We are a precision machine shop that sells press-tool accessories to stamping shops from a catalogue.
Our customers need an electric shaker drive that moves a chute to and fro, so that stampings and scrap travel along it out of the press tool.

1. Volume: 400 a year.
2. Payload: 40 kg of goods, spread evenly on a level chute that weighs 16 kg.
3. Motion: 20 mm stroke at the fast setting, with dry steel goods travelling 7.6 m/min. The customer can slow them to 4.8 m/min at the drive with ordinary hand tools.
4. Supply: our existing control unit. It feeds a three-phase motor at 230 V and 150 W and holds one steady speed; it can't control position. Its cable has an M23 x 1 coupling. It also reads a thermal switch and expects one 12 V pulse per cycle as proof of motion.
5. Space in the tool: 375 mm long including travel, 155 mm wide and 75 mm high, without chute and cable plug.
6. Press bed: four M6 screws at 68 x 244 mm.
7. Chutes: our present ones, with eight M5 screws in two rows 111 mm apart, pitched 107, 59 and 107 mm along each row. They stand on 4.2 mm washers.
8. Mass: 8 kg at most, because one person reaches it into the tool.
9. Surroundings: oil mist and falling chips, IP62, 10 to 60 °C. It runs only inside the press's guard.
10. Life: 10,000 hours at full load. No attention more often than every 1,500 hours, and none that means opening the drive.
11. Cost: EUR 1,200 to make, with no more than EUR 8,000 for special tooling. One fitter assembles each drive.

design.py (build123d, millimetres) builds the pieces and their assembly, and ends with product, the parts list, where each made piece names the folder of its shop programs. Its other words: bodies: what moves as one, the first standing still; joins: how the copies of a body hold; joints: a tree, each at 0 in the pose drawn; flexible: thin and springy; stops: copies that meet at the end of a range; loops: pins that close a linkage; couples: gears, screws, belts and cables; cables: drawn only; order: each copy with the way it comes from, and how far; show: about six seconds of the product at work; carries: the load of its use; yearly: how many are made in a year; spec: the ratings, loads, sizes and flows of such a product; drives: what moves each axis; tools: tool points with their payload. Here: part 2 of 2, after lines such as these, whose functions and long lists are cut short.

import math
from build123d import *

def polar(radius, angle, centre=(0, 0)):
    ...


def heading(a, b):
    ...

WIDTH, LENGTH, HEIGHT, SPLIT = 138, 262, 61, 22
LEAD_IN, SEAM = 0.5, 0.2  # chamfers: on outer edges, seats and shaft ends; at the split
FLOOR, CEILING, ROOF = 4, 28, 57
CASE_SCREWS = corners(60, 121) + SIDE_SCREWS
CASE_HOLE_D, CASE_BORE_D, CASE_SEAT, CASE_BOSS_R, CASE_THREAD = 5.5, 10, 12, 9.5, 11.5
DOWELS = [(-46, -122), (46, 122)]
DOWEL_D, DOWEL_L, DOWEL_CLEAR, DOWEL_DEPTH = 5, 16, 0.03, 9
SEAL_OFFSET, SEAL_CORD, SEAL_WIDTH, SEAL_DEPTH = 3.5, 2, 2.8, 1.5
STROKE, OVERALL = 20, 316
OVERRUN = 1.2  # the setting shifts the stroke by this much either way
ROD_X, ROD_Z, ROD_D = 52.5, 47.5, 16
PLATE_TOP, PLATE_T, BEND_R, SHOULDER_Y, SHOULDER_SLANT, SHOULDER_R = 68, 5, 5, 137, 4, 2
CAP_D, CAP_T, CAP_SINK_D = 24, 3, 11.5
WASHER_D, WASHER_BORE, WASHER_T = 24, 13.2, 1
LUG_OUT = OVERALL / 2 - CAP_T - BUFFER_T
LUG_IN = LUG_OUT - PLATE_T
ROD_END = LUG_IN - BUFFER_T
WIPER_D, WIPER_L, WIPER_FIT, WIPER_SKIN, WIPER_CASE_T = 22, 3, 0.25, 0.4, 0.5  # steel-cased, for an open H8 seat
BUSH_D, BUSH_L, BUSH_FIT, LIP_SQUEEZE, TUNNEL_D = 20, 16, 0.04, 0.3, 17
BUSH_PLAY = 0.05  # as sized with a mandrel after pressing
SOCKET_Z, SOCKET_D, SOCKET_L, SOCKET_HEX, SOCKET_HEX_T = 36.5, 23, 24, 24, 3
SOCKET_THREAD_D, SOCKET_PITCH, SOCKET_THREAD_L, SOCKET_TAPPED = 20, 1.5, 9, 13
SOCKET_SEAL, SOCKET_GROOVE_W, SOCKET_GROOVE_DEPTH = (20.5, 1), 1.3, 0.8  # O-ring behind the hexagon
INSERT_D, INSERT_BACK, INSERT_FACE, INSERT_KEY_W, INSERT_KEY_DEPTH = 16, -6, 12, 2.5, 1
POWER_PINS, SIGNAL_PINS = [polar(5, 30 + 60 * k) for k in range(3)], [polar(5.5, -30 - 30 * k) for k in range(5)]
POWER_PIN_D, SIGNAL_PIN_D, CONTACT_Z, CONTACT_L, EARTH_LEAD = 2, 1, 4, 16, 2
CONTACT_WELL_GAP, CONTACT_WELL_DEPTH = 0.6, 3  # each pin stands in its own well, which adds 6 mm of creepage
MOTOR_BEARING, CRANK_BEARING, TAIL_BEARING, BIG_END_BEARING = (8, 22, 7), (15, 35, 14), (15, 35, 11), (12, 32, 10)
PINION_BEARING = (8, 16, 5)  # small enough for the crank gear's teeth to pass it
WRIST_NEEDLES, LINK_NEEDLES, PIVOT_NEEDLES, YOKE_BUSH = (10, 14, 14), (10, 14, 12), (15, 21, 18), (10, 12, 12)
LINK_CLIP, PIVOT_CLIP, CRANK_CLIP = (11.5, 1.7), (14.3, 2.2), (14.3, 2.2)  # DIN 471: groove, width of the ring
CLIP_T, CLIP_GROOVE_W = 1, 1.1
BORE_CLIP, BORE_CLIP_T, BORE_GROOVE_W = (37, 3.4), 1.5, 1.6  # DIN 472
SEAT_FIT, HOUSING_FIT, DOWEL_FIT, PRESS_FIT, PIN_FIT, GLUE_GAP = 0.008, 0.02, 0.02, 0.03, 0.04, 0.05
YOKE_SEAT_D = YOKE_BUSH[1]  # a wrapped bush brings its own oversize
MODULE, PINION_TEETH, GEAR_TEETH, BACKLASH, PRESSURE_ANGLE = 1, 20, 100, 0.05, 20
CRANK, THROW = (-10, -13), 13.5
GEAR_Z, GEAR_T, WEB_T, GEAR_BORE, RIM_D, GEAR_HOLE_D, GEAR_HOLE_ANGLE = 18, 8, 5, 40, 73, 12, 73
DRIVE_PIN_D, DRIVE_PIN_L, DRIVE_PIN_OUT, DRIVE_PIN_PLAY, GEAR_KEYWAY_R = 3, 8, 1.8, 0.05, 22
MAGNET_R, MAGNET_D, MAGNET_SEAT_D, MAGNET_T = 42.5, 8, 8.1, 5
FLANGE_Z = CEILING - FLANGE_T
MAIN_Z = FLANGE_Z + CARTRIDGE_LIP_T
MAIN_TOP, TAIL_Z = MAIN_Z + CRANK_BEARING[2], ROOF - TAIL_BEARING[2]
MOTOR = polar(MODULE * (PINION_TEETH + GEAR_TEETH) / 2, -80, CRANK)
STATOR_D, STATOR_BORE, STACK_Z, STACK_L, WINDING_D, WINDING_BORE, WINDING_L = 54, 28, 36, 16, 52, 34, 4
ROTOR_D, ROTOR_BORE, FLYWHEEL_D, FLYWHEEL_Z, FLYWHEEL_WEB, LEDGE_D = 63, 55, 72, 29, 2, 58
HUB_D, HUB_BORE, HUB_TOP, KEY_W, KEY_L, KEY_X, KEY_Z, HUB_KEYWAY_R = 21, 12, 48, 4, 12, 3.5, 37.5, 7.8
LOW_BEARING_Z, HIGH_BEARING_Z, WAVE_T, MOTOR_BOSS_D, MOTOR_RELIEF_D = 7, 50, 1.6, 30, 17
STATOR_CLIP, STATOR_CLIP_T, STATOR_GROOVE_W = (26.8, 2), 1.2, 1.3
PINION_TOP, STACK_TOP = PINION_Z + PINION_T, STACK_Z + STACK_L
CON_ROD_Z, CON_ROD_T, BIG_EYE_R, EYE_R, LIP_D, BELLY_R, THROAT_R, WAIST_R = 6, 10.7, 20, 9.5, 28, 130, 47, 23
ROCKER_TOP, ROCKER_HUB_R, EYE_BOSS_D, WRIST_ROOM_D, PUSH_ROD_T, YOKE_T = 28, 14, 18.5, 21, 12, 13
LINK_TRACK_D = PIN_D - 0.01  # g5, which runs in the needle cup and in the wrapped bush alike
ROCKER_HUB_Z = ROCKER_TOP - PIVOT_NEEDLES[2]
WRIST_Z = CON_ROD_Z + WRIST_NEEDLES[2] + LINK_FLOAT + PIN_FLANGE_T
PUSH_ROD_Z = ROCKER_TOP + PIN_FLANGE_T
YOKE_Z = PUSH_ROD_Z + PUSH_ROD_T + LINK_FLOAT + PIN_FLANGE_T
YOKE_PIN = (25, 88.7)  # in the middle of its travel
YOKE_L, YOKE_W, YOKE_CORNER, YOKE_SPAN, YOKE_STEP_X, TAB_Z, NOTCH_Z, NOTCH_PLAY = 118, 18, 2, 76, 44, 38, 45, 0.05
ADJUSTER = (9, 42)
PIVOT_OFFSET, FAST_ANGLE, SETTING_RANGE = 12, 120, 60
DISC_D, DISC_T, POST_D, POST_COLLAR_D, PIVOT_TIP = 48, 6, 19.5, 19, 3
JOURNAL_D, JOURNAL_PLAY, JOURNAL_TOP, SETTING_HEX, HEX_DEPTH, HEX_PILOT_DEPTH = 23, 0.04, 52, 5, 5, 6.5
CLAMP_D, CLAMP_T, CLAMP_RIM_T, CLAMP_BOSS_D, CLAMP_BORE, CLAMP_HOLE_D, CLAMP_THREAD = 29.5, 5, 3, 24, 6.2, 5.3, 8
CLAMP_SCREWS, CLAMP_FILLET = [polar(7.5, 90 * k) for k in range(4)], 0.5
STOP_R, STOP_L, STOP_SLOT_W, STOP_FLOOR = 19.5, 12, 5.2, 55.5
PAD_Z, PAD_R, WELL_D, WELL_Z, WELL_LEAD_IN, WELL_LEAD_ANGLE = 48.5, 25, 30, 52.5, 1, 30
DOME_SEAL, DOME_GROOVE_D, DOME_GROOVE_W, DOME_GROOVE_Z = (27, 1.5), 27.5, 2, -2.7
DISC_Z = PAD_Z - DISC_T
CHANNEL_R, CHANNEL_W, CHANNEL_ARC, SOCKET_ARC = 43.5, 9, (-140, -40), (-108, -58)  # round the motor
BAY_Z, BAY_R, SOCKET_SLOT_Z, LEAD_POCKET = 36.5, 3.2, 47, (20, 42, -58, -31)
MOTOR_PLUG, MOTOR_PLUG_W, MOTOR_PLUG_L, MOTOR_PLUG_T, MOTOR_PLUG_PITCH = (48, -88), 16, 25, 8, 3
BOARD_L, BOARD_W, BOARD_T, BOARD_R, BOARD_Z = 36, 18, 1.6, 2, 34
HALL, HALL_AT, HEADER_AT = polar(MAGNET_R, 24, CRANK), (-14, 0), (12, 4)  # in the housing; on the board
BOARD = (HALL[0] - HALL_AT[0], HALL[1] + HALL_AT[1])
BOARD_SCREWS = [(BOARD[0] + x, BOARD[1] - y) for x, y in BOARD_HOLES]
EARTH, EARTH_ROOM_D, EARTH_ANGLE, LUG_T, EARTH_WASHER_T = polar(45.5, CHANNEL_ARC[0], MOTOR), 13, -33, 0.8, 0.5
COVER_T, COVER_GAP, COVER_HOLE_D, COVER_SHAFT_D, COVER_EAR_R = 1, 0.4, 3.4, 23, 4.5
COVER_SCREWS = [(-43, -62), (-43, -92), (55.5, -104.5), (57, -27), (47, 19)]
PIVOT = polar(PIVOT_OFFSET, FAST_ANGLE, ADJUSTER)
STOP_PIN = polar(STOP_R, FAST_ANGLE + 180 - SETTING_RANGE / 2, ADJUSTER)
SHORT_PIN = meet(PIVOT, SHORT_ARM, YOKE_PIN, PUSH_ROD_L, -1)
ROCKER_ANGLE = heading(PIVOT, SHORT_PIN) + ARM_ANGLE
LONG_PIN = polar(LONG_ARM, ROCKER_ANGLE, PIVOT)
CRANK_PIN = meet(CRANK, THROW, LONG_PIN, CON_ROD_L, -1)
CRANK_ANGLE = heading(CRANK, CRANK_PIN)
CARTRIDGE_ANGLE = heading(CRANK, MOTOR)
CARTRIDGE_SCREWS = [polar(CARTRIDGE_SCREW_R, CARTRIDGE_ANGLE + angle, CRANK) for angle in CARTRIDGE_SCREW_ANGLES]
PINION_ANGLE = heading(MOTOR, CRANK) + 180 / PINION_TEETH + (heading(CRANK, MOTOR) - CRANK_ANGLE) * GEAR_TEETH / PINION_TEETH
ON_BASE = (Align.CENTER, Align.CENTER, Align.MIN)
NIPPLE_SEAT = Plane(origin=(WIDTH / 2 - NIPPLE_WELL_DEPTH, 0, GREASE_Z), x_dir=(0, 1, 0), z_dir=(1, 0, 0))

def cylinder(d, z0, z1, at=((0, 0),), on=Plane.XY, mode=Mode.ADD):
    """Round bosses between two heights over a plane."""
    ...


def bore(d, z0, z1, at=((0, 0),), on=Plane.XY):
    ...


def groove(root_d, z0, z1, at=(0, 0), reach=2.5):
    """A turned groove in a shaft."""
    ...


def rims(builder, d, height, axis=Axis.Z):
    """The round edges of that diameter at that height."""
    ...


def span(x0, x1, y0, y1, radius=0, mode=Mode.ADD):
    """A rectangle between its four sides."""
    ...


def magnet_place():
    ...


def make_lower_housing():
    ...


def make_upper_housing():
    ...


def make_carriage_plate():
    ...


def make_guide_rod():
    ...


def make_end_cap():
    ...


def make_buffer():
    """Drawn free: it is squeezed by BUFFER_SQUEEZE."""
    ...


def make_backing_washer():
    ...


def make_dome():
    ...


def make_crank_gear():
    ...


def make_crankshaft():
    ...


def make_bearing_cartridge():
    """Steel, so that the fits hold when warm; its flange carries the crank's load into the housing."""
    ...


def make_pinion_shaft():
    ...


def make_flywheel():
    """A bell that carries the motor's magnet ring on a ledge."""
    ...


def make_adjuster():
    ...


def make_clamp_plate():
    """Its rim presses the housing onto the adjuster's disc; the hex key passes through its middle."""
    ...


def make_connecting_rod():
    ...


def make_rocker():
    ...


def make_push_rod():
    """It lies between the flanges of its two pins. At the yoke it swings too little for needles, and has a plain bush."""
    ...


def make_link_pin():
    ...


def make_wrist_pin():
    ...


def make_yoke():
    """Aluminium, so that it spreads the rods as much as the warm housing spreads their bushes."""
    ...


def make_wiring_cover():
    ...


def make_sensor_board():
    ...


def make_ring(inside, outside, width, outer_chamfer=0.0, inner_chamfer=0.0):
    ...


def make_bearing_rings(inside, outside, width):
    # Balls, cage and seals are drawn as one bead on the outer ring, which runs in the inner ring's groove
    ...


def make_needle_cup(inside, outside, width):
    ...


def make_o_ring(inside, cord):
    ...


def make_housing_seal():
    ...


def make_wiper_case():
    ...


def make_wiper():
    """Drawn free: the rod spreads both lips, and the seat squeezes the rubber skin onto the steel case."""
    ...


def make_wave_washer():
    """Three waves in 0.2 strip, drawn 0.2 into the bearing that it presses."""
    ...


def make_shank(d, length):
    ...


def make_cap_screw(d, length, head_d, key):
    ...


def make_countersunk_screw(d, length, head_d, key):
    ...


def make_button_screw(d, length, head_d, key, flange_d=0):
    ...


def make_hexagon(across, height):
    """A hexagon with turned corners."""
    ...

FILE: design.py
def make_grease_nipple():
    with BuildPart() as nipple:
        add(make_shank(6, 6))
        add(make_hexagon(7, 3))
        with Locations((0, 0, 1)):
            Cone(1, 3, 2, align=ON_BASE, mode=Mode.SUBTRACT)
        bore(2, -6, 1)
    return nipple.part


def make_dowel(d, length):
    with BuildPart() as dowel:
        cylinder(d, 0, length)
        chamfer(dowel.edges().filter_by(GeomType.CIRCLE), 0.1 * d)
    return dowel.part


def make_magnet():
    with BuildPart() as magnet:
        cylinder(MAGNET_D, 0, MAGNET_T)
        chamfer(magnet.edges().filter_by(GeomType.CIRCLE), 0.2)
    return magnet.part


def make_circlip(root_d, width):
    with BuildPart() as clip:
        with BuildSketch():
            Circle(root_d / 2 + width)
            eyes = [(root_d / 2 + 1.4, side * 2) for side in (-1, 1)]
            with Locations(*eyes):
                Circle(1.4)
                Circle(0.6, mode=Mode.SUBTRACT)
            Circle(root_d / 2, mode=Mode.SUBTRACT)
            span(0, root_d, -0.7, 0.7, mode=Mode.SUBTRACT)
        extrude(amount=CLIP_T)
    return clip.part


def make_open_ring(inside, outside, thickness, gap):
    with BuildPart() as ring:
        with BuildSketch():
            Circle(outside / 2)
            Circle(inside / 2, mode=Mode.SUBTRACT)
            span(0, outside, -gap / 2, gap / 2, mode=Mode.SUBTRACT)
        extrude(amount=thickness)
    return ring.part


def make_key():
    with BuildPart() as key:
        with BuildSketch(Plane.YZ):
            SlotOverall(KEY_L, KEY_W, rotation=90)
        extrude(amount=KEY_W)
    return key.part


def make_stator():
    """Twelve slots, with a potted winding head at each end."""
    with BuildPart() as stator:
        cylinder(WINDING_D, -WINDING_L, STACK_L + WINDING_L)
        bore(WINDING_BORE, -WINDING_L, STACK_L + WINDING_L)
        fillet(stator.edges().filter_by(GeomType.CIRCLE), 1)
        with BuildSketch():
            Circle(STATOR_D / 2)
            Circle(STATOR_BORE / 2, mode=Mode.SUBTRACT)
            with PolarLocations(STATOR_D / 2, 12):
                Rectangle(1.6, 2, mode=Mode.SUBTRACT)
        extrude(amount=STACK_L)
    return stator.part


def make_rotor():
    return make_ring(ROTOR_BORE, ROTOR_D, STACK_L, 0.3)


def make_receptacle():
    with BuildPart() as shell:
        add(make_hexagon(SOCKET_HEX, SOCKET_HEX_T))
        cylinder(SOCKET_THREAD_D, -SOCKET_THREAD_L, 0)
        cylinder(SOCKET_D, SOCKET_HEX_T, SOCKET_L)  # M23 x 1 for the cable's coupling nut
        chamfer(rims(shell, SOCKET_D, SOCKET_L) + rims(shell, SOCKET_THREAD_D, -SOCKET_THREAD_L), LEAD_IN)
        groove(SOCKET_D - 2, SOCKET_HEX_T, SOCKET_HEX_T + 3)
        groove(SOCKET_D - 3, 9.5, 11.5)
        groove(SOCKET_D - 1, 19.5, 20.5)
        groove(sum(SOCKET_SEAL) - SOCKET_GROOVE_W, 0, SOCKET_GROOVE_DEPTH, reach=SOCKET_GROOVE_W)
        bore(SOCKET_D - 3.5, SOCKET_L - 7, SOCKET_L)
        bore(INSERT_D + 1.5, INSERT_FACE, SOCKET_L)
        bore(INSERT_D, -SOCKET_THREAD_L, SOCKET_L)
    return shell.part


def make_insert():
    with BuildPart() as insert:
        cylinder(INSERT_D, INSERT_BACK, INSERT_FACE)
        for d, at in ((POWER_PIN_D, [(0, 0), *POWER_PINS]), (SIGNAL_PIN_D, SIGNAL_PINS)):
            bore(d, CONTACT_Z, INSERT_FACE, at)
            bore(d + 2 * CONTACT_WELL_GAP, INSERT_FACE - CONTACT_WELL_DEPTH, INSERT_FACE, at)
        # The plug's key slides in this notch
        with BuildSketch(Plane.XY.offset(INSERT_FACE)):
            span(-INSERT_KEY_W / 2, INSERT_KEY_W / 2, -INSERT_D / 2, INSERT_KEY_DEPTH - INSERT_D / 2)
        extrude(amount=CONTACT_Z - INSERT_FACE, mode=Mode.SUBTRACT)
    return insert.part


def make_motor_plug():
    """The half on the stator's leads, with its nose and latch."""
    with BuildPart() as plug:
        with Locations((0, MOTOR_PLUG_L, 0)):
            Box(MOTOR_PLUG_W, 8, 6, align=(Align.CENTER, Align.MAX, Align.MIN))
        with Locations((0, MOTOR_PLUG_L - 8, 1)):
            Box(MOTOR_PLUG_W - 2, 6, 4, align=(Align.CENTER, Align.MAX, Align.MIN))
        with Locations((0, MOTOR_PLUG_L - 2, 6)):
            Box(4, 10, MOTOR_PLUG_T - 6, align=(Align.CENTER, Align.MAX, Align.MIN))
    return plug.part


def make_motor_socket():
    with BuildPart() as socket:
        Box(MOTOR_PLUG_W, MOTOR_PLUG_L - 8, 6, align=(Align.CENTER, Align.MIN, Align.MIN))
        add(make_motor_plug(), mode=Mode.SUBTRACT)
    return socket.part


def make_earth_lug():
    with BuildPart() as lug:
        with BuildSketch():
            Circle(4)
            span(0, 8, -1.5, 1.5)
            Circle(2.15, mode=Mode.SUBTRACT)
        extrude(amount=LUG_T)
        cylinder(3.4, 5.5, 11, [(0, 1.75)], Plane.YZ)
    return lug.part


def make_header():
    with BuildPart() as header:
        Box(7, 4, 4.25, align=ON_BASE)
        with Locations((0, 1, 0.6)):
            Box(5, 4, 3, align=ON_BASE, mode=Mode.SUBTRACT)
    return header.part


def make_board_plug():
    with BuildPart() as plug:
        with Locations((0, 1.85, 0.6)):
            Box(5, 5.7, 3, align=ON_BASE)
    return plug.part


def place(at, z, turn=0, down=False):
    """Upright at a point of the plan; down turns it head down."""
    return Location((*at, z), (0, 0, turn)) * Location((0, 0, 0), (180 * down, 0, 0))


def outward(x, end, y, z=ROD_Z):
    """On a lengthwise line, with z pointing out of that end."""
    return Location((x, end * y, z), (-90 * end, 0, 0))


ROD_ENDS = [(x, end) for end in (-1, 1) for x in (-ROD_X, ROD_X)]
CON_ROD_ANGLE, PUSH_ROD_ANGLE = heading(CRANK_PIN, LONG_PIN), heading(SHORT_PIN, YOKE_PIN)

if __name__ == "__main__":
    guide_rod, end_cap, buffer, backing_washer, link_pin = make_guide_rod(), make_end_cap(), make_buffer(), make_backing_washer(), make_link_pin()
    bush, wiper, wiper_case, dowel = make_ring(ROD_D + BUSH_PLAY, BUSH_D + BUSH_FIT, BUSH_L, 0.4, 0.3), make_wiper(), make_wiper_case(), make_dowel(DOWEL_D, DOWEL_L)
    contact, power_contact, crank_clip = make_dowel(SIGNAL_PIN_D, CONTACT_L), make_dowel(POWER_PIN_D, CONTACT_L), make_circlip(*CRANK_CLIP)
    pinion_inner, pinion_outer = make_bearing_rings(*PINION_BEARING)
    motor_inner, motor_outer = make_bearing_rings(*MOTOR_BEARING)
    crank_inner, crank_outer = make_bearing_rings(*CRANK_BEARING)
    tail_inner, tail_outer = make_bearing_rings(*TAIL_BEARING)
    big_end_inner, big_end_outer = make_bearing_rings(*BIG_END_BEARING)
    case_screw, clamp_screw, yoke_screw = make_cap_screw(5, 20, 8.5, 4), make_cap_screw(5, 12, 8.5, 4), make_cap_screw(6, 16, 10, 5)
    cap_screw, cartridge_screw, small_screw = make_countersunk_screw(5, 25, 11.2, 3), make_countersunk_screw(5, 12, 11.2, 3), make_button_screw(3, 6, 5.7, 2)
    sunk = (CAP_SINK_D - 11.2) / 2
    socket, board, motor_plug = outward(0, -1, LENGTH / 2, SOCKET_Z), place(BOARD, BOARD_Z, down=True), place(MOTOR_PLUG, BAY_Z, 180, down=True)
    rotor, gear, adjuster = place(MOTOR, 0, PINION_ANGLE), place(CRANK, 0, CRANK_ANGLE + 180), place(ADJUSTER, 0, FAST_ANGLE)
    assembly = Compound(children=[
        Location() * make_upper_housing(),  # Upper housing-1
        Location() * make_lower_housing(),  # Lower housing-1
        place((0, 0), SPLIT - SEAL_DEPTH + SEAL_CORD / 2) * make_housing_seal(),  # Housing seal-1
        *[place(at, SPLIT - DOWEL_L / 2) * dowel for at in DOWELS],  # Dowel
        *[place(at, CASE_SEAT, down=True) * case_screw for at in CASE_SCREWS],  # Case screw
        NIPPLE_SEAT.location * make_grease_nipple(),  # Grease nipple-1
        *[outward(x, end, LENGTH / 2 - WIPER_L - BUSH_L) * bush for x, end in ROD_ENDS],  # Bush
        *[outward(x, end, LENGTH / 2 - WIPER_L) * wiper for x, end in ROD_ENDS],  # Wiper
        *[outward(x, end, LENGTH / 2 - WIPER_L) * wiper_case for x, end in ROD_ENDS],  # Wiper case
        socket * make_receptacle(),  # Receptacle-1
        socket * place((0, 0), 10.5) * make_o_ring(SOCKET_D - 3, 1.5),  # Receptacle ring-1
        socket * place((0, 0), SOCKET_GROOVE_DEPTH - SOCKET_SEAL[1] / 2) * make_o_ring(*SOCKET_SEAL),  # Receptacle seal-1
        socket * make_insert(),  # Insert-1
        *[socket * place(at, CONTACT_Z) * contact for at in SIGNAL_PINS],  # Contact
        *[socket * place(at, CONTACT_Z) * power_contact for at in POWER_PINS],  # Power contact
        socket * place((0, 0), CONTACT_Z) * make_dowel(POWER_PIN_D, CONTACT_L + EARTH_LEAD),  # Earth contact-1
        place(EARTH, BAY_Z, EARTH_ANGLE, down=True) * make_earth_lug(),  # Earth lug-1
        place(EARTH, BAY_Z - LUG_T, down=True) * make_ring(4.3, 8, EARTH_WASHER_T),  # Earth washer-1
        place(EARTH, BAY_Z - LUG_T - EARTH_WASHER_T, down=True) * make_button_screw(4, 8, 7.6, 2.5, 9.4),  # Earth screw-1
        motor_plug * make_motor_socket(),  # Motor socket-1
        motor_plug * make_motor_plug(),  # Motor plug-1
        board * make_sensor_board(),  # Sensor board-1
        board * place(HEADER_AT, BOARD_T) * make_header(),  # Board header-1
        board * place(HEADER_AT, BOARD_T) * make_board_plug(),  # Board plug-1
        *[place(at, BOARD_Z - BOARD_T, down=True) * small_screw for at in BOARD_SCREWS],  # Board screw
        place((0, 0), CEILING - COVER_T) * make_wiring_cover(),  # Wiring cover-1
        *[place(at, CEILING - COVER_T, down=True) * small_screw for at in COVER_SCREWS],  # Cover screw
        place(MOTOR, STACK_Z) * make_stator(),  # Stator-1
        place(MOTOR, STACK_Z - STATOR_CLIP_T) * make_open_ring(STATOR_CLIP[0], STATOR_CLIP[0] + 2 * STATOR_CLIP[1], STATOR_CLIP_T, 3),  # Stator clip-1
        rotor * make_pinion_shaft(),  # Pinion shaft-1
        rotor * make_flywheel(),  # Flywheel-1
        rotor * place((0, 0), STACK_Z) * make_rotor(),  # Rotor-1
        rotor * place((KEY_X, 0), KEY_Z) * make_key(),  # Key-1
        place(MOTOR, HIGH_BEARING_Z) * motor_inner,  # Motor bearing inner-1
        place(MOTOR, HIGH_BEARING_Z) * motor_outer,  # Motor bearing outer-1
        place(MOTOR, LOW_BEARING_Z) * pinion_inner,  # Lower motor bearing inner-1
        place(MOTOR, LOW_BEARING_Z) * pinion_outer,  # Lower motor bearing outer-1
        place(MOTOR, LOW_BEARING_Z - WAVE_T) * make_wave_washer(),  # Wave washer-1
        place(CRANK, 0, CRANK_ANGLE) * make_crankshaft(),  # Crankshaft-1
        gear * make_crank_gear(),  # Crank gear-1
        gear * Location((GEAR_BORE / 2 + DRIVE_PIN_OUT, 0, GEAR_Z + WEB_T / 2), (0, -90, 0)) * make_dowel(DRIVE_PIN_D, DRIVE_PIN_L),  # Drive pin-1
        gear * place(magnet_place(), GEAR_Z + GEAR_T - MAGNET_T) * make_magnet(),  # Magnet-1
        place(CRANK, 0, CARTRIDGE_ANGLE) * make_bearing_cartridge(),  # Bearing cartridge-1
        *[place(at, FLANGE_Z + sunk, down=True) * cartridge_screw for at in CARTRIDGE_SCREWS],  # Cartridge screw
        place(CRANK, MAIN_Z) * crank_inner,  # Crank bearing inner-1
        place(CRANK, MAIN_Z) * crank_outer,  # Crank bearing outer-1
        place(CRANK, TAIL_Z) * tail_inner,  # Tail bearing inner-1
        place(CRANK, TAIL_Z) * tail_outer,  # Tail bearing outer-1
        place(CRANK, MAIN_TOP) * make_open_ring(BORE_CLIP[0] - 2 * BORE_CLIP[1], BORE_CLIP[0], BORE_CLIP_T, 9),  # Cartridge clip-1
        *[place(CRANK, z) * crank_clip for z in (MAIN_TOP, TAIL_Z - CLIP_T)],  # Crank clip
        place(CRANK_PIN, CON_ROD_Z, CON_ROD_ANGLE) * make_connecting_rod(),  # Connecting rod-1
        place(CRANK_PIN, CON_ROD_Z) * big_end_inner,  # Big end bearing inner-1
        place(CRANK_PIN, CON_ROD_Z) * big_end_outer,  # Big end bearing outer-1
        place(CRANK_PIN, CON_ROD_Z, down=True) * make_circlip(*LINK_CLIP),  # Link clip-1
        place(LONG_PIN, CON_ROD_Z) * make_needle_cup(*WRIST_NEEDLES),  # Wrist needle cup-1
        place(LONG_PIN, WRIST_Z, down=True) * make_wrist_pin(),  # Wrist pin-1
        place(PIVOT, 0, ROCKER_ANGLE) * make_rocker(),  # Rocker-1
        place(PIVOT, ROCKER_HUB_Z) * make_needle_cup(*PIVOT_NEEDLES),  # Pivot needle cup-1
        place(PIVOT, ROCKER_HUB_Z - CLIP_T) * make_circlip(*PIVOT_CLIP),  # Pivot clip-1
        place(SHORT_PIN, PUSH_ROD_Z, PUSH_ROD_ANGLE) * make_push_rod(),  # Push rod-1
        place(SHORT_PIN, ROCKER_TOP) * link_pin,  # Link pin-1
        place(YOKE_PIN, YOKE_Z, down=True) * link_pin,  # Link pin-2
        place(SHORT_PIN, PUSH_ROD_Z) * make_needle_cup(*LINK_NEEDLES),  # Link needle cup-1
        place(YOKE_PIN, PUSH_ROD_Z) * make_ring(LINK_TRACK_D + PIN_FIT, YOKE_SEAT_D + BUSH_FIT, YOKE_BUSH[2], 0.4, 0.2),  # Yoke bush-1
        adjuster * make_adjuster(),  # Adjuster-1
        place(STOP_PIN, STOP_FLOOR - 0.5 - STOP_L) * make_dowel(DOWEL_D, STOP_L),  # Stop pin-1
        adjuster * place((0, 0), WELL_Z) * make_clamp_plate(),  # Clamp plate-1
        *[adjuster * place(at, WELL_Z + CLAMP_T) * clamp_screw for at in CLAMP_SCREWS],  # Clamp screw
        place(ADJUSTER, HEIGHT) * make_dome(),  # Dome-1
        place(ADJUSTER, HEIGHT + DOME_GROOVE_Z) * make_o_ring(*DOME_SEAL),  # Dome seal-1
        *[place((x, 0), ROD_Z) * guide_rod for x in (-ROD_X, ROD_X)],  # Guide rod
        place((0, YOKE_PIN[1]), 0) * make_yoke(),  # Yoke-1
        *[place((x, YOKE_PIN[1]), TAB_Z, down=True) * yoke_screw for x in (-ROD_X, ROD_X)],  # Yoke screw
        Location() * make_carriage_plate(),  # Carriage plate-1
        *[outward(x, end, ROD_END - WASHER_T) * backing_washer for x, end in ROD_ENDS],  # Backing washer
        *[outward(x, end, LUG_IN) * place((0, 0), 0, down=True) * buffer for x, end in ROD_ENDS],  # Buffer
        *[outward(x, end, LUG_OUT) * buffer for x, end in ROD_ENDS],  # Buffer
        *[outward(x, end, OVERALL / 2) * end_cap for x, end in ROD_ENDS],  # End cap
        *[outward(x, end, OVERALL / 2 - sunk) * cap_screw for x, end in ROD_ENDS],  # Cap screw
    ])


def copies(name, first, last=None):
    """Names of copies: 1 to first, or first to last."""
    return [f"{name}-{k}" for k in (range(first, last + 1) if last else range(1, first + 1))]


def male(d, pitch, start, end):
    return [{"male": True, "d": d, "pitch": pitch, "from": [0, 0, start], "to": [0, 0, end]}]


def put(names, way=None, travel=70, **more):
    return {"put": names if isinstance(names, list) else [names], **({"from": way, "travel": travel} if way else {}), **more}


def hinge(name, on, moves, at, z, **more):
    return {"name": name, "type": "hinge", "on": on, "moves": moves, "at": [*at, z], "axis": [0, 0, 1], **more}


def lead(d, finish, *points):
    return {"d": d, "finish": finish, "through": [["frame", list(point), list(way)] for point, way in points]}


def from_pin(at):
    return (at[0], -LENGTH / 2 - INSERT_BACK, SOCKET_Z + at[1]), FAR


def round_motor(radius, angle, z, way=1, rise=0):
    return (*polar(radius, angle, MOTOR), z), (*polar(way, angle + 90), rise)


def motor_wires(pole, pin, finish):
    """One pole of the motor's plug: from its pin to the socket, and from the plug over the flywheel's rim to the winding."""
    x, z, lane = MOTOR_PLUG[0] + (pole - 2) * MOTOR_PLUG_PITCH, BAY_Z - 3, 40.5 + 1.5 * pole
    angle, front = 32 + 3 * pole, MOTOR_PLUG[1] + MOTOR_PLUG_L
    riser, inward, over = polar(CHANNEL_R, angle, MOTOR), (*polar(-1, angle), 0), (STACK_TOP + ROOF) / 2
    toward = heading((x, front + 5), riser)
    return [
        lead(1.4, finish, from_pin(pin), round_motor(lane, -70, (SOCKET_Z + pin[1] + z) / 2, rise=-0.05 * (pin[1] + 3)), round_motor(lane, -54, z), ((x, MOTOR_PLUG[1], z), FAR)),
        lead(1.4, finish, ((x, front, z), FAR), ((*polar(-6, toward, riser), z), (*polar(1, toward), 0)), ((*riser, z + 6), UP), ((*riser, over - 6), UP),
             ((*polar(CHANNEL_R - 6, angle, MOTOR), over), inward), ((*polar(WINDING_D / 2, angle, MOTOR), over), inward))]


def sensor_wire(pole, pin):
    """One pole of the board's plug. It passes under the motor's wires, and outside their plug."""
    z, aside = BOARD_Z - BOARD_T - 2.1, 1.25 * pole
    return lead(1, "grey plastic", from_pin(pin), round_motor(CHANNEL_R + aside, -78, z), round_motor(CHANNEL_R + aside, -56, z),
                *[((x + aside, y, z), FAR) for x, y in ((58.3, -86), (58.3, -64), (46, -46), (46, -22), (BOARD[0] + HEADER_AT[0], BOARD[1] - HEADER_AT[1] - 4.7))])


UP, DOWN, NEAR, FAR = [0, 0, 1], [0, 0, -1], [0, -1, 0], [0, 1, 0]
ANODISED = "#262a42 anodised aluminium"
RECEPTACLE = "M23 power receptacle, 3 + leading PE + 5, 630 V 20 A and 250 V 7 A, keyed front-loading crimp insert, M20 x 1.5 rear thread"
FRAMELESS = "frameless outer-rotor three-phase synchronous motor 63 x 16, 230 V 150 W 2100 rpm 0.68 N m, peak 2.2 N m, with thermal switch"
DOUBLE_ROW = {"bought": "sealed double-row ball bearing 4202-2RS C3, 15 x 35 x 14", "finish": "steel", "material": "steel"}
WIPER = "press-in double-lip rod wiper 16 x 22 x 3, FKM bonded to a steel case"
PLUG = "JST GH keyed header and plug, 3 poles, 50 V 1 A"
WIRE_PLUG = {"bought": "Micro-Fit keyed and latching wire-to-wire plug and socket, 5 poles, 600 V 5 A", "finish": "black plastic", "material": "PA6 V0"}
NEEDLE_CUP = {"finish": "steel", "material": "steel"}
CIRCLIP = {"finish": "blackened steel", "material": "spring steel", "flexible": True}

product = {
    "name": "Electric transporter 316 x 138 x 68",
    "yearly": 400,
    "pieces": {
        "Upper housing": {"folder": "upper_housing", "material": "aluminium 6061-T6", "finish": ANODISED},
        "Lower housing": {"folder": "lower_housing", "material": "aluminium 6061-T6", "finish": ANODISED},
        "Carriage plate": {"folder": "carriage_plate", "material": "structural steel S355", "finish": "#262838 paint"},  # the cold-forming grade S355MC, good for this bend radius
        "Guide rod": {"folder": "guide_rod", "material": "hardened shaft steel", "finish": "steel"},
        "End cap": {"folder": "end_cap", "material": "aluminium 7075-T6", "finish": ANODISED},
        "Buffer": {"folder": "buffer", "material": "TPU", "finish": "#c8aa2e plastic"},
        "Backing washer": {"folder": "backing_washer", "material": "spring steel", "finish": "blackened steel"},
        "Dome": {"folder": "dome", "material": "acetal (POM)", "finish": "black plastic"},
        "Crank gear": {"folder": "crank_gear", "material": "alloy steel 42CrMo4", "finish": "steel"},
        "Crankshaft": {"folder": "crankshaft", "material": "case-hardening steel 16MnCr5", "finish": "steel"},
        "Bearing cartridge": {"folder": "bearing_cartridge", "material": "steel C45", "finish": "steel"},
        "Pinion shaft": {"folder": "pinion_shaft", "material": "case-hardening steel 16MnCr5", "finish": "steel"},
        "Flywheel": {"folder": "flywheel", "material": "steel C45", "finish": "steel"},
        "Adjuster": {"folder": "adjuster", "material": "case-hardening steel 16MnCr5", "finish": "steel"},
        "Clamp plate": {"folder": "clamp_plate", "material": "alloy steel 42CrMo4", "finish": "blackened steel"},
        "Connecting rod": {"folder": "connecting_rod", "material": "alloy steel 42CrMo4", "finish": "steel"},
        "Rocker": {"folder": "rocker", "material": "alloy steel 42CrMo4", "finish": "steel"},
        "Push rod": {"folder": "push_rod", "material": "alloy steel 42CrMo4", "finish": "steel"},
        "Yoke": {"folder": "yoke", "material": "aluminium 7075-T6", "finish": "aluminium"},
        "Link pin": {"folder": "link_pin", "material": "case-hardening steel 16MnCr5", "finish": "steel"},
        "Wrist pin": {"folder": "wrist_pin", "material": "case-hardening steel 16MnCr5", "finish": "steel"},
        "Wiring cover": {"folder": "wiring_cover", "material": "aluminium 5052-H32", "finish": "aluminium"},
        "Sensor board": {"folder": "sensor_board", "material": "FR4", "finish": "green plastic"},
        "Stator": {"bought": FRAMELESS, "finish": "copper", "material": "steel", "grams": 235},
        "Rotor": {"bought": FRAMELESS, "finish": "steel", "material": "steel", "grams": 90},
        "Key": {"bought": "parallel key DIN 6885 A 4 x 4 x 12", "finish": "steel", "material": "steel"},
        # The 608, 688, 6202 and 6201 are the sealed kind, 2RS. The 608, 688 and 6201 have clearance C3, as their press fits close it.
        "Motor bearing inner": {"bought": "BEARING 608"},
        "Motor bearing outer": {"bought": "BEARING 608"},
        "Lower motor bearing inner": {"bought": "BEARING 688"},
        "Lower motor bearing outer": {"bought": "BEARING 688"},
        "Crank bearing inner": {**DOUBLE_ROW, "grams": 17},
        "Crank bearing outer": {**DOUBLE_ROW, "grams": 54},
        "Tail bearing inner": {"bought": "BEARING 6202"},
        "Tail bearing outer": {"bought": "BEARING 6202"},
        "Big end bearing inner": {"bought": "BEARING 6201"},
        "Big end bearing outer": {"bought": "BEARING 6201"},
        "Wrist needle cup": {"bought": "sealed drawn cup needle bearing HK1014-2RS", **NEEDLE_CUP, "grams": 5},
        "Link needle cup": {"bought": "sealed drawn cup needle bearing HK1012-2RS", **NEEDLE_CUP, "grams": 4},
        "Pivot needle cup": {"bought": "drawn cup needle bearing HK1518-RS, sealed at one end", **NEEDLE_CUP, "grams": 16},
        "Yoke bush": {"bought": "PTFE-lined wrapped steel bush ISO 3547 10 x 12 x 12", "finish": "zinc steel", "material": "steel", "grams": 3},
        "Wave washer": {"bought": "bearing preload wave washer for a 16 bore, 2.2 high when free, 24 N at 1.6", "finish": "blackened steel", "material": "spring steel", "grams": 0.1, "flexible": True},
        "Crank clip": {"bought": "circlip DIN 471 15 x 1", **CIRCLIP},

        "Link clip": {"bought": "circlip DIN 471 12 x 1", **CIRCLIP},
        "Pivot clip": {"bought": "circlip DIN 471 15 x 1", **CIRCLIP},
        "Cartridge clip": {"bought": "circlip DIN 472 35 x 1.5", **CIRCLIP},
        "Stator clip": {"bought": "snap ring for a 28 shaft, 2 x 1.2", **CIRCLIP},
        "Bush": {"bought": "oiled sintered bronze bush ISO 2795 16 x 20 x 16", "finish": "bronze", "material": "sintered bronze", "grams": 12},
        "Wiper": {"bought": WIPER, "finish": "black rubber", "material": "rubber FKM"},
        "Wiper case": {"bought": WIPER, "finish": "steel", "material": "steel"},
        "Housing seal": {"bought": "O-ring 230 x 2, FKM", "finish": "black rubber", "material": "rubber FKM"},
        "Dome seal": {"bought": "ORING 27x1.5", "material": "rubber FKM"},
        "Grease nipple": {"bought": "flush grease nipple DIN 3405 A M6", "finish": "zinc steel", "material": "steel", "threads": male(6, 1, 0, -6)},
        "Receptacle": {"bought": RECEPTACLE, "finish": "chrome", "material": "brass", "grams": 36, "threads": male(SOCKET_THREAD_D, SOCKET_PITCH, 0, -SOCKET_THREAD_L)},
        "Receptacle ring": {"bought": RECEPTACLE, "finish": "black rubber", "material": "rubber FKM"},
        "Receptacle seal": {"bought": "ORING 20.5x1", "material": "rubber FKM"},
        "Insert": {"bought": RECEPTACLE, "finish": "white plastic", "material": "PBT-GF30 V0"},
        "Contact": {"bought": RECEPTACLE, "finish": "brass", "material": "brass"},
        "Power contact": {"bought": RECEPTACLE, "finish": "brass", "material": "brass"},
        "Earth contact": {"bought": RECEPTACLE, "finish": "brass", "material": "brass"},
        "Motor socket": WIRE_PLUG,
        "Motor plug": WIRE_PLUG,
        "Earth lug": {"bought": "crimp ring terminal M4, 1 mm2", "finish": "zinc steel", "material": "copper"},
        "Earth washer": {"bought": "serrated lock washer DIN 6798 A 4.3", "finish": "zinc steel", "material": "spring steel"},
        "Board header": {"bought": PLUG, "finish": "white plastic", "material": "PA6"},
        "Board plug": {"bought": PLUG, "finish": "white plastic", "material": "PA6"},
        "Magnet": {"bought": "MAGNET 8x5"},  # grade N35SH, for 150 C; south pole up, it gives the Hall switch twice the 17.5 mT that it needs
        "Dowel": {"bought": "ISO2338 5x16"},
        "Stop pin": {"bought": "ISO2338 5x12"},
        "Drive pin": {"bought": "ISO2338 3x8"},
        "Clamp screw": {"bought": "ISO4762 M5x12"},  # class 12.9, 7 N m each: 28 kN on dry faces
        "Earth screw": {"bought": "flanged button head screw M4 x 8 (ISO 7380-2)", "finish": "blackened steel", "material": "steel", "threads": male(4, 0.7, 0, -8)},
        # The other screws go in with medium-strength thread locker
        "Case screw": {"bought": "ISO4762 M5x20"},
        "Yoke screw": {"bought": "ISO4762 M6x16"},
        "Cap screw": {"bought": "ISO10642 M5x25", "finish": "blackened steel"},
        "Cartridge screw": {"bought": "ISO10642 M5x12"},
        "Board screw": {"bought": "ISO7380 M3x6"},
        "Cover screw": {"bought": "ISO7380 M3x6"},
    },
    "bodies": {
        "frame": ["Upper housing-1", "Lower housing-1"],
        "rotor": ["Pinion shaft-1", "Flywheel-1", "Rotor-1", "Key-1", "Motor bearing inner-1", "Lower motor bearing inner-1"],
        "crank": ["Crankshaft-1", "Crank gear-1", "Drive pin-1", "Magnet-1", "Crank bearing inner-1", "Tail bearing inner-1", *copies("Crank clip", 2),
                  "Big end bearing inner-1", "Link clip-1"],
        "connecting rod": ["Connecting rod-1", "Big end bearing outer-1", "Wrist needle cup-1"],
        # The clamp screws are slackened a quarter turn to set the adjuster, and tightened again
        "adjuster": ["Adjuster-1", "Clamp plate-1", *copies("Clamp screw", 4), "Pivot clip-1"],
        "rocker": ["Rocker-1", "Pivot needle cup-1", "Wrist pin-1", "Link pin-1"],
        "push rod": ["Push rod-1", "Link needle cup-1", "Yoke bush-1"],
        "carriage": ["Carriage plate-1", *copies("Guide rod", 2), "Yoke-1", *copies("Yoke screw", 2), "Link pin-2",
                     *copies("Backing washer", 4), *copies("Buffer", 8), *copies("End cap", 4), *copies("Cap screw", 4)],
    },
    "joins": [
        *[[name, "Upper housing-1", "press"] for name in [*copies("Bush", 4), *copies("Wiper", 4), *copies("Dowel", 2), "Stop pin-1", "Motor bearing outer-1", "Dome seal-1"]],
        ["Stator clip-1", "Upper housing-1", "snap"],
        ["Dome seal-1", "Dome-1", "press"],
        ["Stator-1", "Upper housing-1", "glue"],  # retaining compound for 175 C, as for the rotor
        ["Motor socket-1", "Upper housing-1", "glue"],  # silicone, which also beds the stator's leads in their pocket
        # Insert and contacts latch into the receptacle by catches of their own
        ["Insert-1", "Receptacle-1", "press"],
        *[[name, "Insert-1", "press"] for name in [*copies("Contact", 5), *copies("Power contact", 3), "Earth contact-1"]],
        ["Board header-1", "Sensor board-1", "solder"],
        *[[name, "Pinion shaft-1", "press"] for name in ["Flywheel-1", "Motor bearing inner-1", "Lower motor bearing inner-1"]],
        ["Rotor-1", "Flywheel-1", "glue"],
        ["Crank bearing outer-1", "Bearing cartridge-1", "press"],
        ["Cartridge clip-1", "Bearing cartridge-1", "snap"],
        *[[name, "Crankshaft-1", "press"] for name in ["Crank gear-1", "Crank bearing inner-1", "Tail bearing inner-1", "Big end bearing inner-1"]],
        *[[name, "Crankshaft-1", "snap"] for name in [*copies("Crank clip", 2), "Link clip-1"]],
        ["Magnet-1", "Crank gear-1", "glue"],
        *[[name, "Connecting rod-1", "press"] for name in ["Big end bearing outer-1", "Wrist needle cup-1"]],
        *[[name, "Push rod-1", "press"] for name in ["Link needle cup-1", "Yoke bush-1"]],
        *[[name, "Rocker-1", "press"] for name in ["Pivot needle cup-1", "Wrist pin-1", "Link pin-1"]],
        ["Link pin-2", "Yoke-1", "press"],
        ["Pivot clip-1", "Adjuster-1", "snap"],
        *[[f"Backing washer-{k}", f"Guide rod-{rod}", "glue"] for k, rod in enumerate((1, 2, 1, 2), 1)],
    ],
    "joints": [
        hinge("crank", "frame", "crank", CRANK, MAIN_Z + CRANK_BEARING[2] / 2, after={"speed setting": 0}),
        hinge("motor", "frame", "rotor", MOTOR, STACK_Z + STACK_L / 2),
        hinge("big end", "crank", "connecting rod", CRANK_PIN, CON_ROD_Z + BIG_END_BEARING[2] / 2),
        hinge("speed setting", "frame", "adjuster", ADJUSTER, (PAD_Z + JOURNAL_TOP) / 2, range=[-SETTING_RANGE, 0], holds_by=["Adjuster-1", "Upper housing-1"]),
        hinge("rocker", "adjuster", "rocker", PIVOT, ROCKER_HUB_Z + PIVOT_NEEDLES[2] / 2),
        {"name": "carriage", "type": "slide", "on": "frame", "moves": "carriage", "at": [ROD_X, 0, ROD_Z], "axis": [0, 1, 0], "range": [-STROKE / 2 - OVERRUN, STROKE / 2 + OVERRUN]},
        hinge("push rod", "carriage", "push rod", YOKE_PIN, PUSH_ROD_Z + PUSH_ROD_T / 2),
    ],
    "loops": [
        {"between": ["connecting rod", "rocker"], "at": [*LONG_PIN, CON_ROD_Z + WRIST_NEEDLES[2] / 2], "axis": [0, 0, 1]},
        {"between": ["push rod", "rocker"], "at": [*SHORT_PIN, PUSH_ROD_Z + PUSH_ROD_T / 2], "axis": [0, 0, 1]},
    ],
    "couples": [{"follows": "motor", "drive": "crank", "ratio": -GEAR_TEETH / PINION_TEETH, "between": ["Pinion shaft-1", "Crank gear-1"]}],
    "stops": [{"joint": "speed setting", "at": at, "between": ["Adjuster-1", "Stop pin-1"]} for at in (-SETTING_RANGE, 0)],
    "drives": [{"joint": "crank", "by": ["Stator-1", "Rotor-1"], "rated": 3.25, "peak": 10.5, "speed": 2520, "brake": False}],
    "tools": [{"on": "Carriage plate-1", "at": [0, 0, PLATE_TOP], "payload_kg": 56}],  # 40 kg of goods on a chute of 16
    "carries": [{"on": ["Carriage plate-1"], "newtons": 550}],
    # All rails come from the separate control unit, through the M23 receptacle. That unit holds the fuse;
    # its switch and the press's stop circuit cut the inverter. The leads are FEP-insulated, for 600 V and 100 C.
    # Motor: inverter, 3 x 230 V, 0.5 A rated and 1.7 A peak; power pins U, V, W; black wires, 0.5 mm2, through the motor's plug.
    # Thermal switch in the winding: 12 V 10 mA into an opto-isolated enable input; signal pins 1 and 2; white wires, through the same plug.
    # Motion sensor: 12 V 10 mA, 0 V, and one pulse a turn into the fault input; signal pins 3 to 5; grey wires, 0.14 mm2, to the board's plug.
    # Protective earth: the middle pin, which makes first; green and yellow wire, 0.75 mm2, to its own screw on a bare spot
    # of the upper housing. The case screws bond the lower half, on bare seats.
    "cables": [
        *[wire for pole, pin in enumerate(SIGNAL_PINS[:2]) for wire in motor_wires(pole, pin, "white plastic")],
        *[wire for pole, pin in enumerate(POWER_PINS, 2) for wire in motor_wires(pole, pin, "black rubber")],
        *[sensor_wire(pole, pin) for pole, pin in enumerate(SIGNAL_PINS[2:], -1)],
        lead(1.8, "#8fb820 plastic", from_pin((0, 0)), round_motor(CHANNEL_R, -106, BAY_Z - 1.75, -1), ((*polar(11, EARTH_ANGLE, EARTH), BAY_Z - 1.75), (*polar(-1, EARTH_ANGLE), 0))),
    ],
    "order": [
        put("Upper housing-1"),
        put(copies("Bush", 2), NEAR, 30),
        put(copies("Bush", 3, 4), FAR, 30),
        put([*copies("Dowel", 2), "Stop pin-1"], DOWN),
        # The shell is screwed in bare. The insert follows, its crimped leads ahead of it, and their terminals click into the sockets.
        {"group": "shell", "steps": [put(["Receptacle-1", "Receptacle ring-1"]), put("Receptacle seal-1", FAR, 15)]},
        put("@shell", NEAR, 30),
        {"group": "insert", "steps": [put(["Insert-1", *copies("Contact", 5), *copies("Power contact", 3), "Earth contact-1"])]},
        put("@insert", NEAR, 35),
        put("Earth lug-1", DOWN),
        put("Earth washer-1", DOWN),
        put("Earth screw-1", DOWN),
        put("Stator-1", DOWN),
        put("Stator clip-1", DOWN),
        put(["Motor socket-1", "Motor plug-1"], DOWN),
        {"group": "sensor", "steps": [put("Sensor board-1"), put(["Board header-1", "Board plug-1"], DOWN, 10)]},
        put("@sensor", DOWN),
        put(copies("Board screw", 2), DOWN),
        {"group": "bell", "steps": [put("Flywheel-1"), put("Rotor-1", UP, 25)]},
        {"group": "rotor", "steps": [
            put("Pinion shaft-1"),
            put("Key-1", [*polar(1, PINION_ANGLE), 0], 15),
            put("@bell", UP, 35),
            put(["Motor bearing inner-1", "Motor bearing outer-1"], UP, 15),
            put(["Lower motor bearing inner-1", "Lower motor bearing outer-1"], DOWN, 15)]},
        put("@rotor", DOWN),  # into the warmed housing
        put("Wiring cover-1", DOWN),
        put(copies("Cover screw", 5), DOWN),
        put("Adjuster-1", DOWN),
        put("Clamp plate-1", UP, 20),
        put(copies("Clamp screw", 4), UP, 25),
        put(copies("Guide rod", 2), FAR, 300),
        put([*copies("Wiper", 2), *copies("Wiper case", 2)], NEAR, 25),  # after the rods, whose notches would cut the lips
        put([*copies("Wiper", 3, 4), *copies("Wiper case", 3, 4)], FAR, 25),
        {"group": "yoke", "steps": [put("Yoke-1"), put("Link pin-2", DOWN, 25)]},
        put("@yoke", DOWN),
        put(copies("Yoke screw", 2), DOWN),
        {"group": "push rod", "steps": [put("Push rod-1"), put(["Link needle cup-1", "Yoke bush-1"], UP, 15)]},
        {"group": "rocker", "steps": [
            put("Rocker-1"),
            put("Pivot needle cup-1", UP, 25),
            put("Wrist pin-1", DOWN, 25),
            put("Link pin-1", UP, 25),
            put("@push rod", UP, 20)]},
        put("@rocker", DOWN),
        put("Pivot clip-1", DOWN, 40),
        {"group": "cartridge", "steps": [
            put("Bearing cartridge-1"),
            put(["Crank bearing inner-1", "Crank bearing outer-1"], UP, 40),
            put("Cartridge clip-1", UP, 25)]},
        {"group": "connecting rod", "steps": [
            put("Connecting rod-1"),
            put(["Big end bearing inner-1", "Big end bearing outer-1"], DOWN, 15),
            put("Wrist needle cup-1", DOWN, 20)]},
        {"group": "crank", "steps": [
            put("Crankshaft-1"),
            put("Drive pin-1", [*polar(-1, CRANK_ANGLE), 0], 15),
            put("Crank gear-1", UP, 45),
            put("Magnet-1", UP, 15),
            put("@cartridge", UP, 40),
            put("Crank clip-1", UP, 25),
            put("Crank clip-2", UP, 20),
            put(["Tail bearing inner-1", "Tail bearing outer-1"], UP, 15),
            put("@connecting rod", DOWN, 20),  # pressed by its bearing's inner ring, with the gear's rim on a ring anvil
            put("Link clip-1", DOWN, 10)]},
        put("@crank", DOWN),  # the small end slides onto the wrist pin
        put(copies("Cartridge screw", 4), DOWN),  # at mid-stroke and the fast setting, the holes of gear and rod lie over them
        # The teeth are greased before the housing is closed
        {"group": "pan", "steps": [put("Lower housing-1"), put(["Housing seal-1", "Wave washer-1"], UP, 25), put("Grease nipple-1", [1, 0, 0], 15)]},
        put("@pan", DOWN, 30),
        put(copies("Case screw", 8), DOWN, 40),
        put(copies("Backing washer", 2), NEAR, 20),
        put(copies("Backing washer", 3, 4), FAR, 20),
        {"group": "plate", "steps": [
            put("Carriage plate-1"),
            put(copies("Buffer", 2), path=[[0, 8, 0], [0, 0, -30]]),
            put(copies("Buffer", 3, 4), path=[[0, -8, 0], [0, 0, -30]]),
            put(copies("Buffer", 5, 6), NEAR, 10),
            put(copies("Buffer", 7, 8), FAR, 10)]},
        put("@plate", UP, 40),
        put(copies("End cap", 2), NEAR, 20),
        put(copies("End cap", 3, 4), FAR, 20),
        put(copies("Cap screw", 2), NEAR, 30),
        put(copies("Cap screw", 3, 4), FAR, 30),
        {"group": "dome", "steps": [put("Dome-1"), put("Dome seal-1", DOWN, 10)]},
        put("@dome", UP, 20),
    ],
    "show": [
        {"move": {"crank": -1440, "speed setting": 0}, "seconds": 3, "steady": True},
        {"move": {"crank": -1440, "speed setting": -SETTING_RANGE}, "seconds": 1},
        {"move": {"crank": -2520, "speed setting": -SETTING_RANGE}, "seconds": 2.25, "steady": True},
    ],
    "spec": {
        "size": [OVERALL, WIDTH, PLATE_TOP],
        "grams": 6300,
        "volts": 230,
        "watts": 150,
        "ip": 62,
        "mates": [["Carriage plate-1", "M5"]],
        "loads": [
            {"on": "Carriage plate-1", "newtons": 1200, "way": NEAR, "at": [0, 0, PLATE_TOP]},  # the sharp reversal with full payload
            {"joint": "crank", "newton_metres": 10.5},  # the motor's peak
            {"on": "Stop pin-1", "newtons": 670, "way": [*polar(1, heading(ADJUSTER, STOP_PIN) + 90), 0], "at": [*STOP_PIN, DISC_Z + DISC_T - 3]},  # 13 N m on the hex key
        ],
    },
}
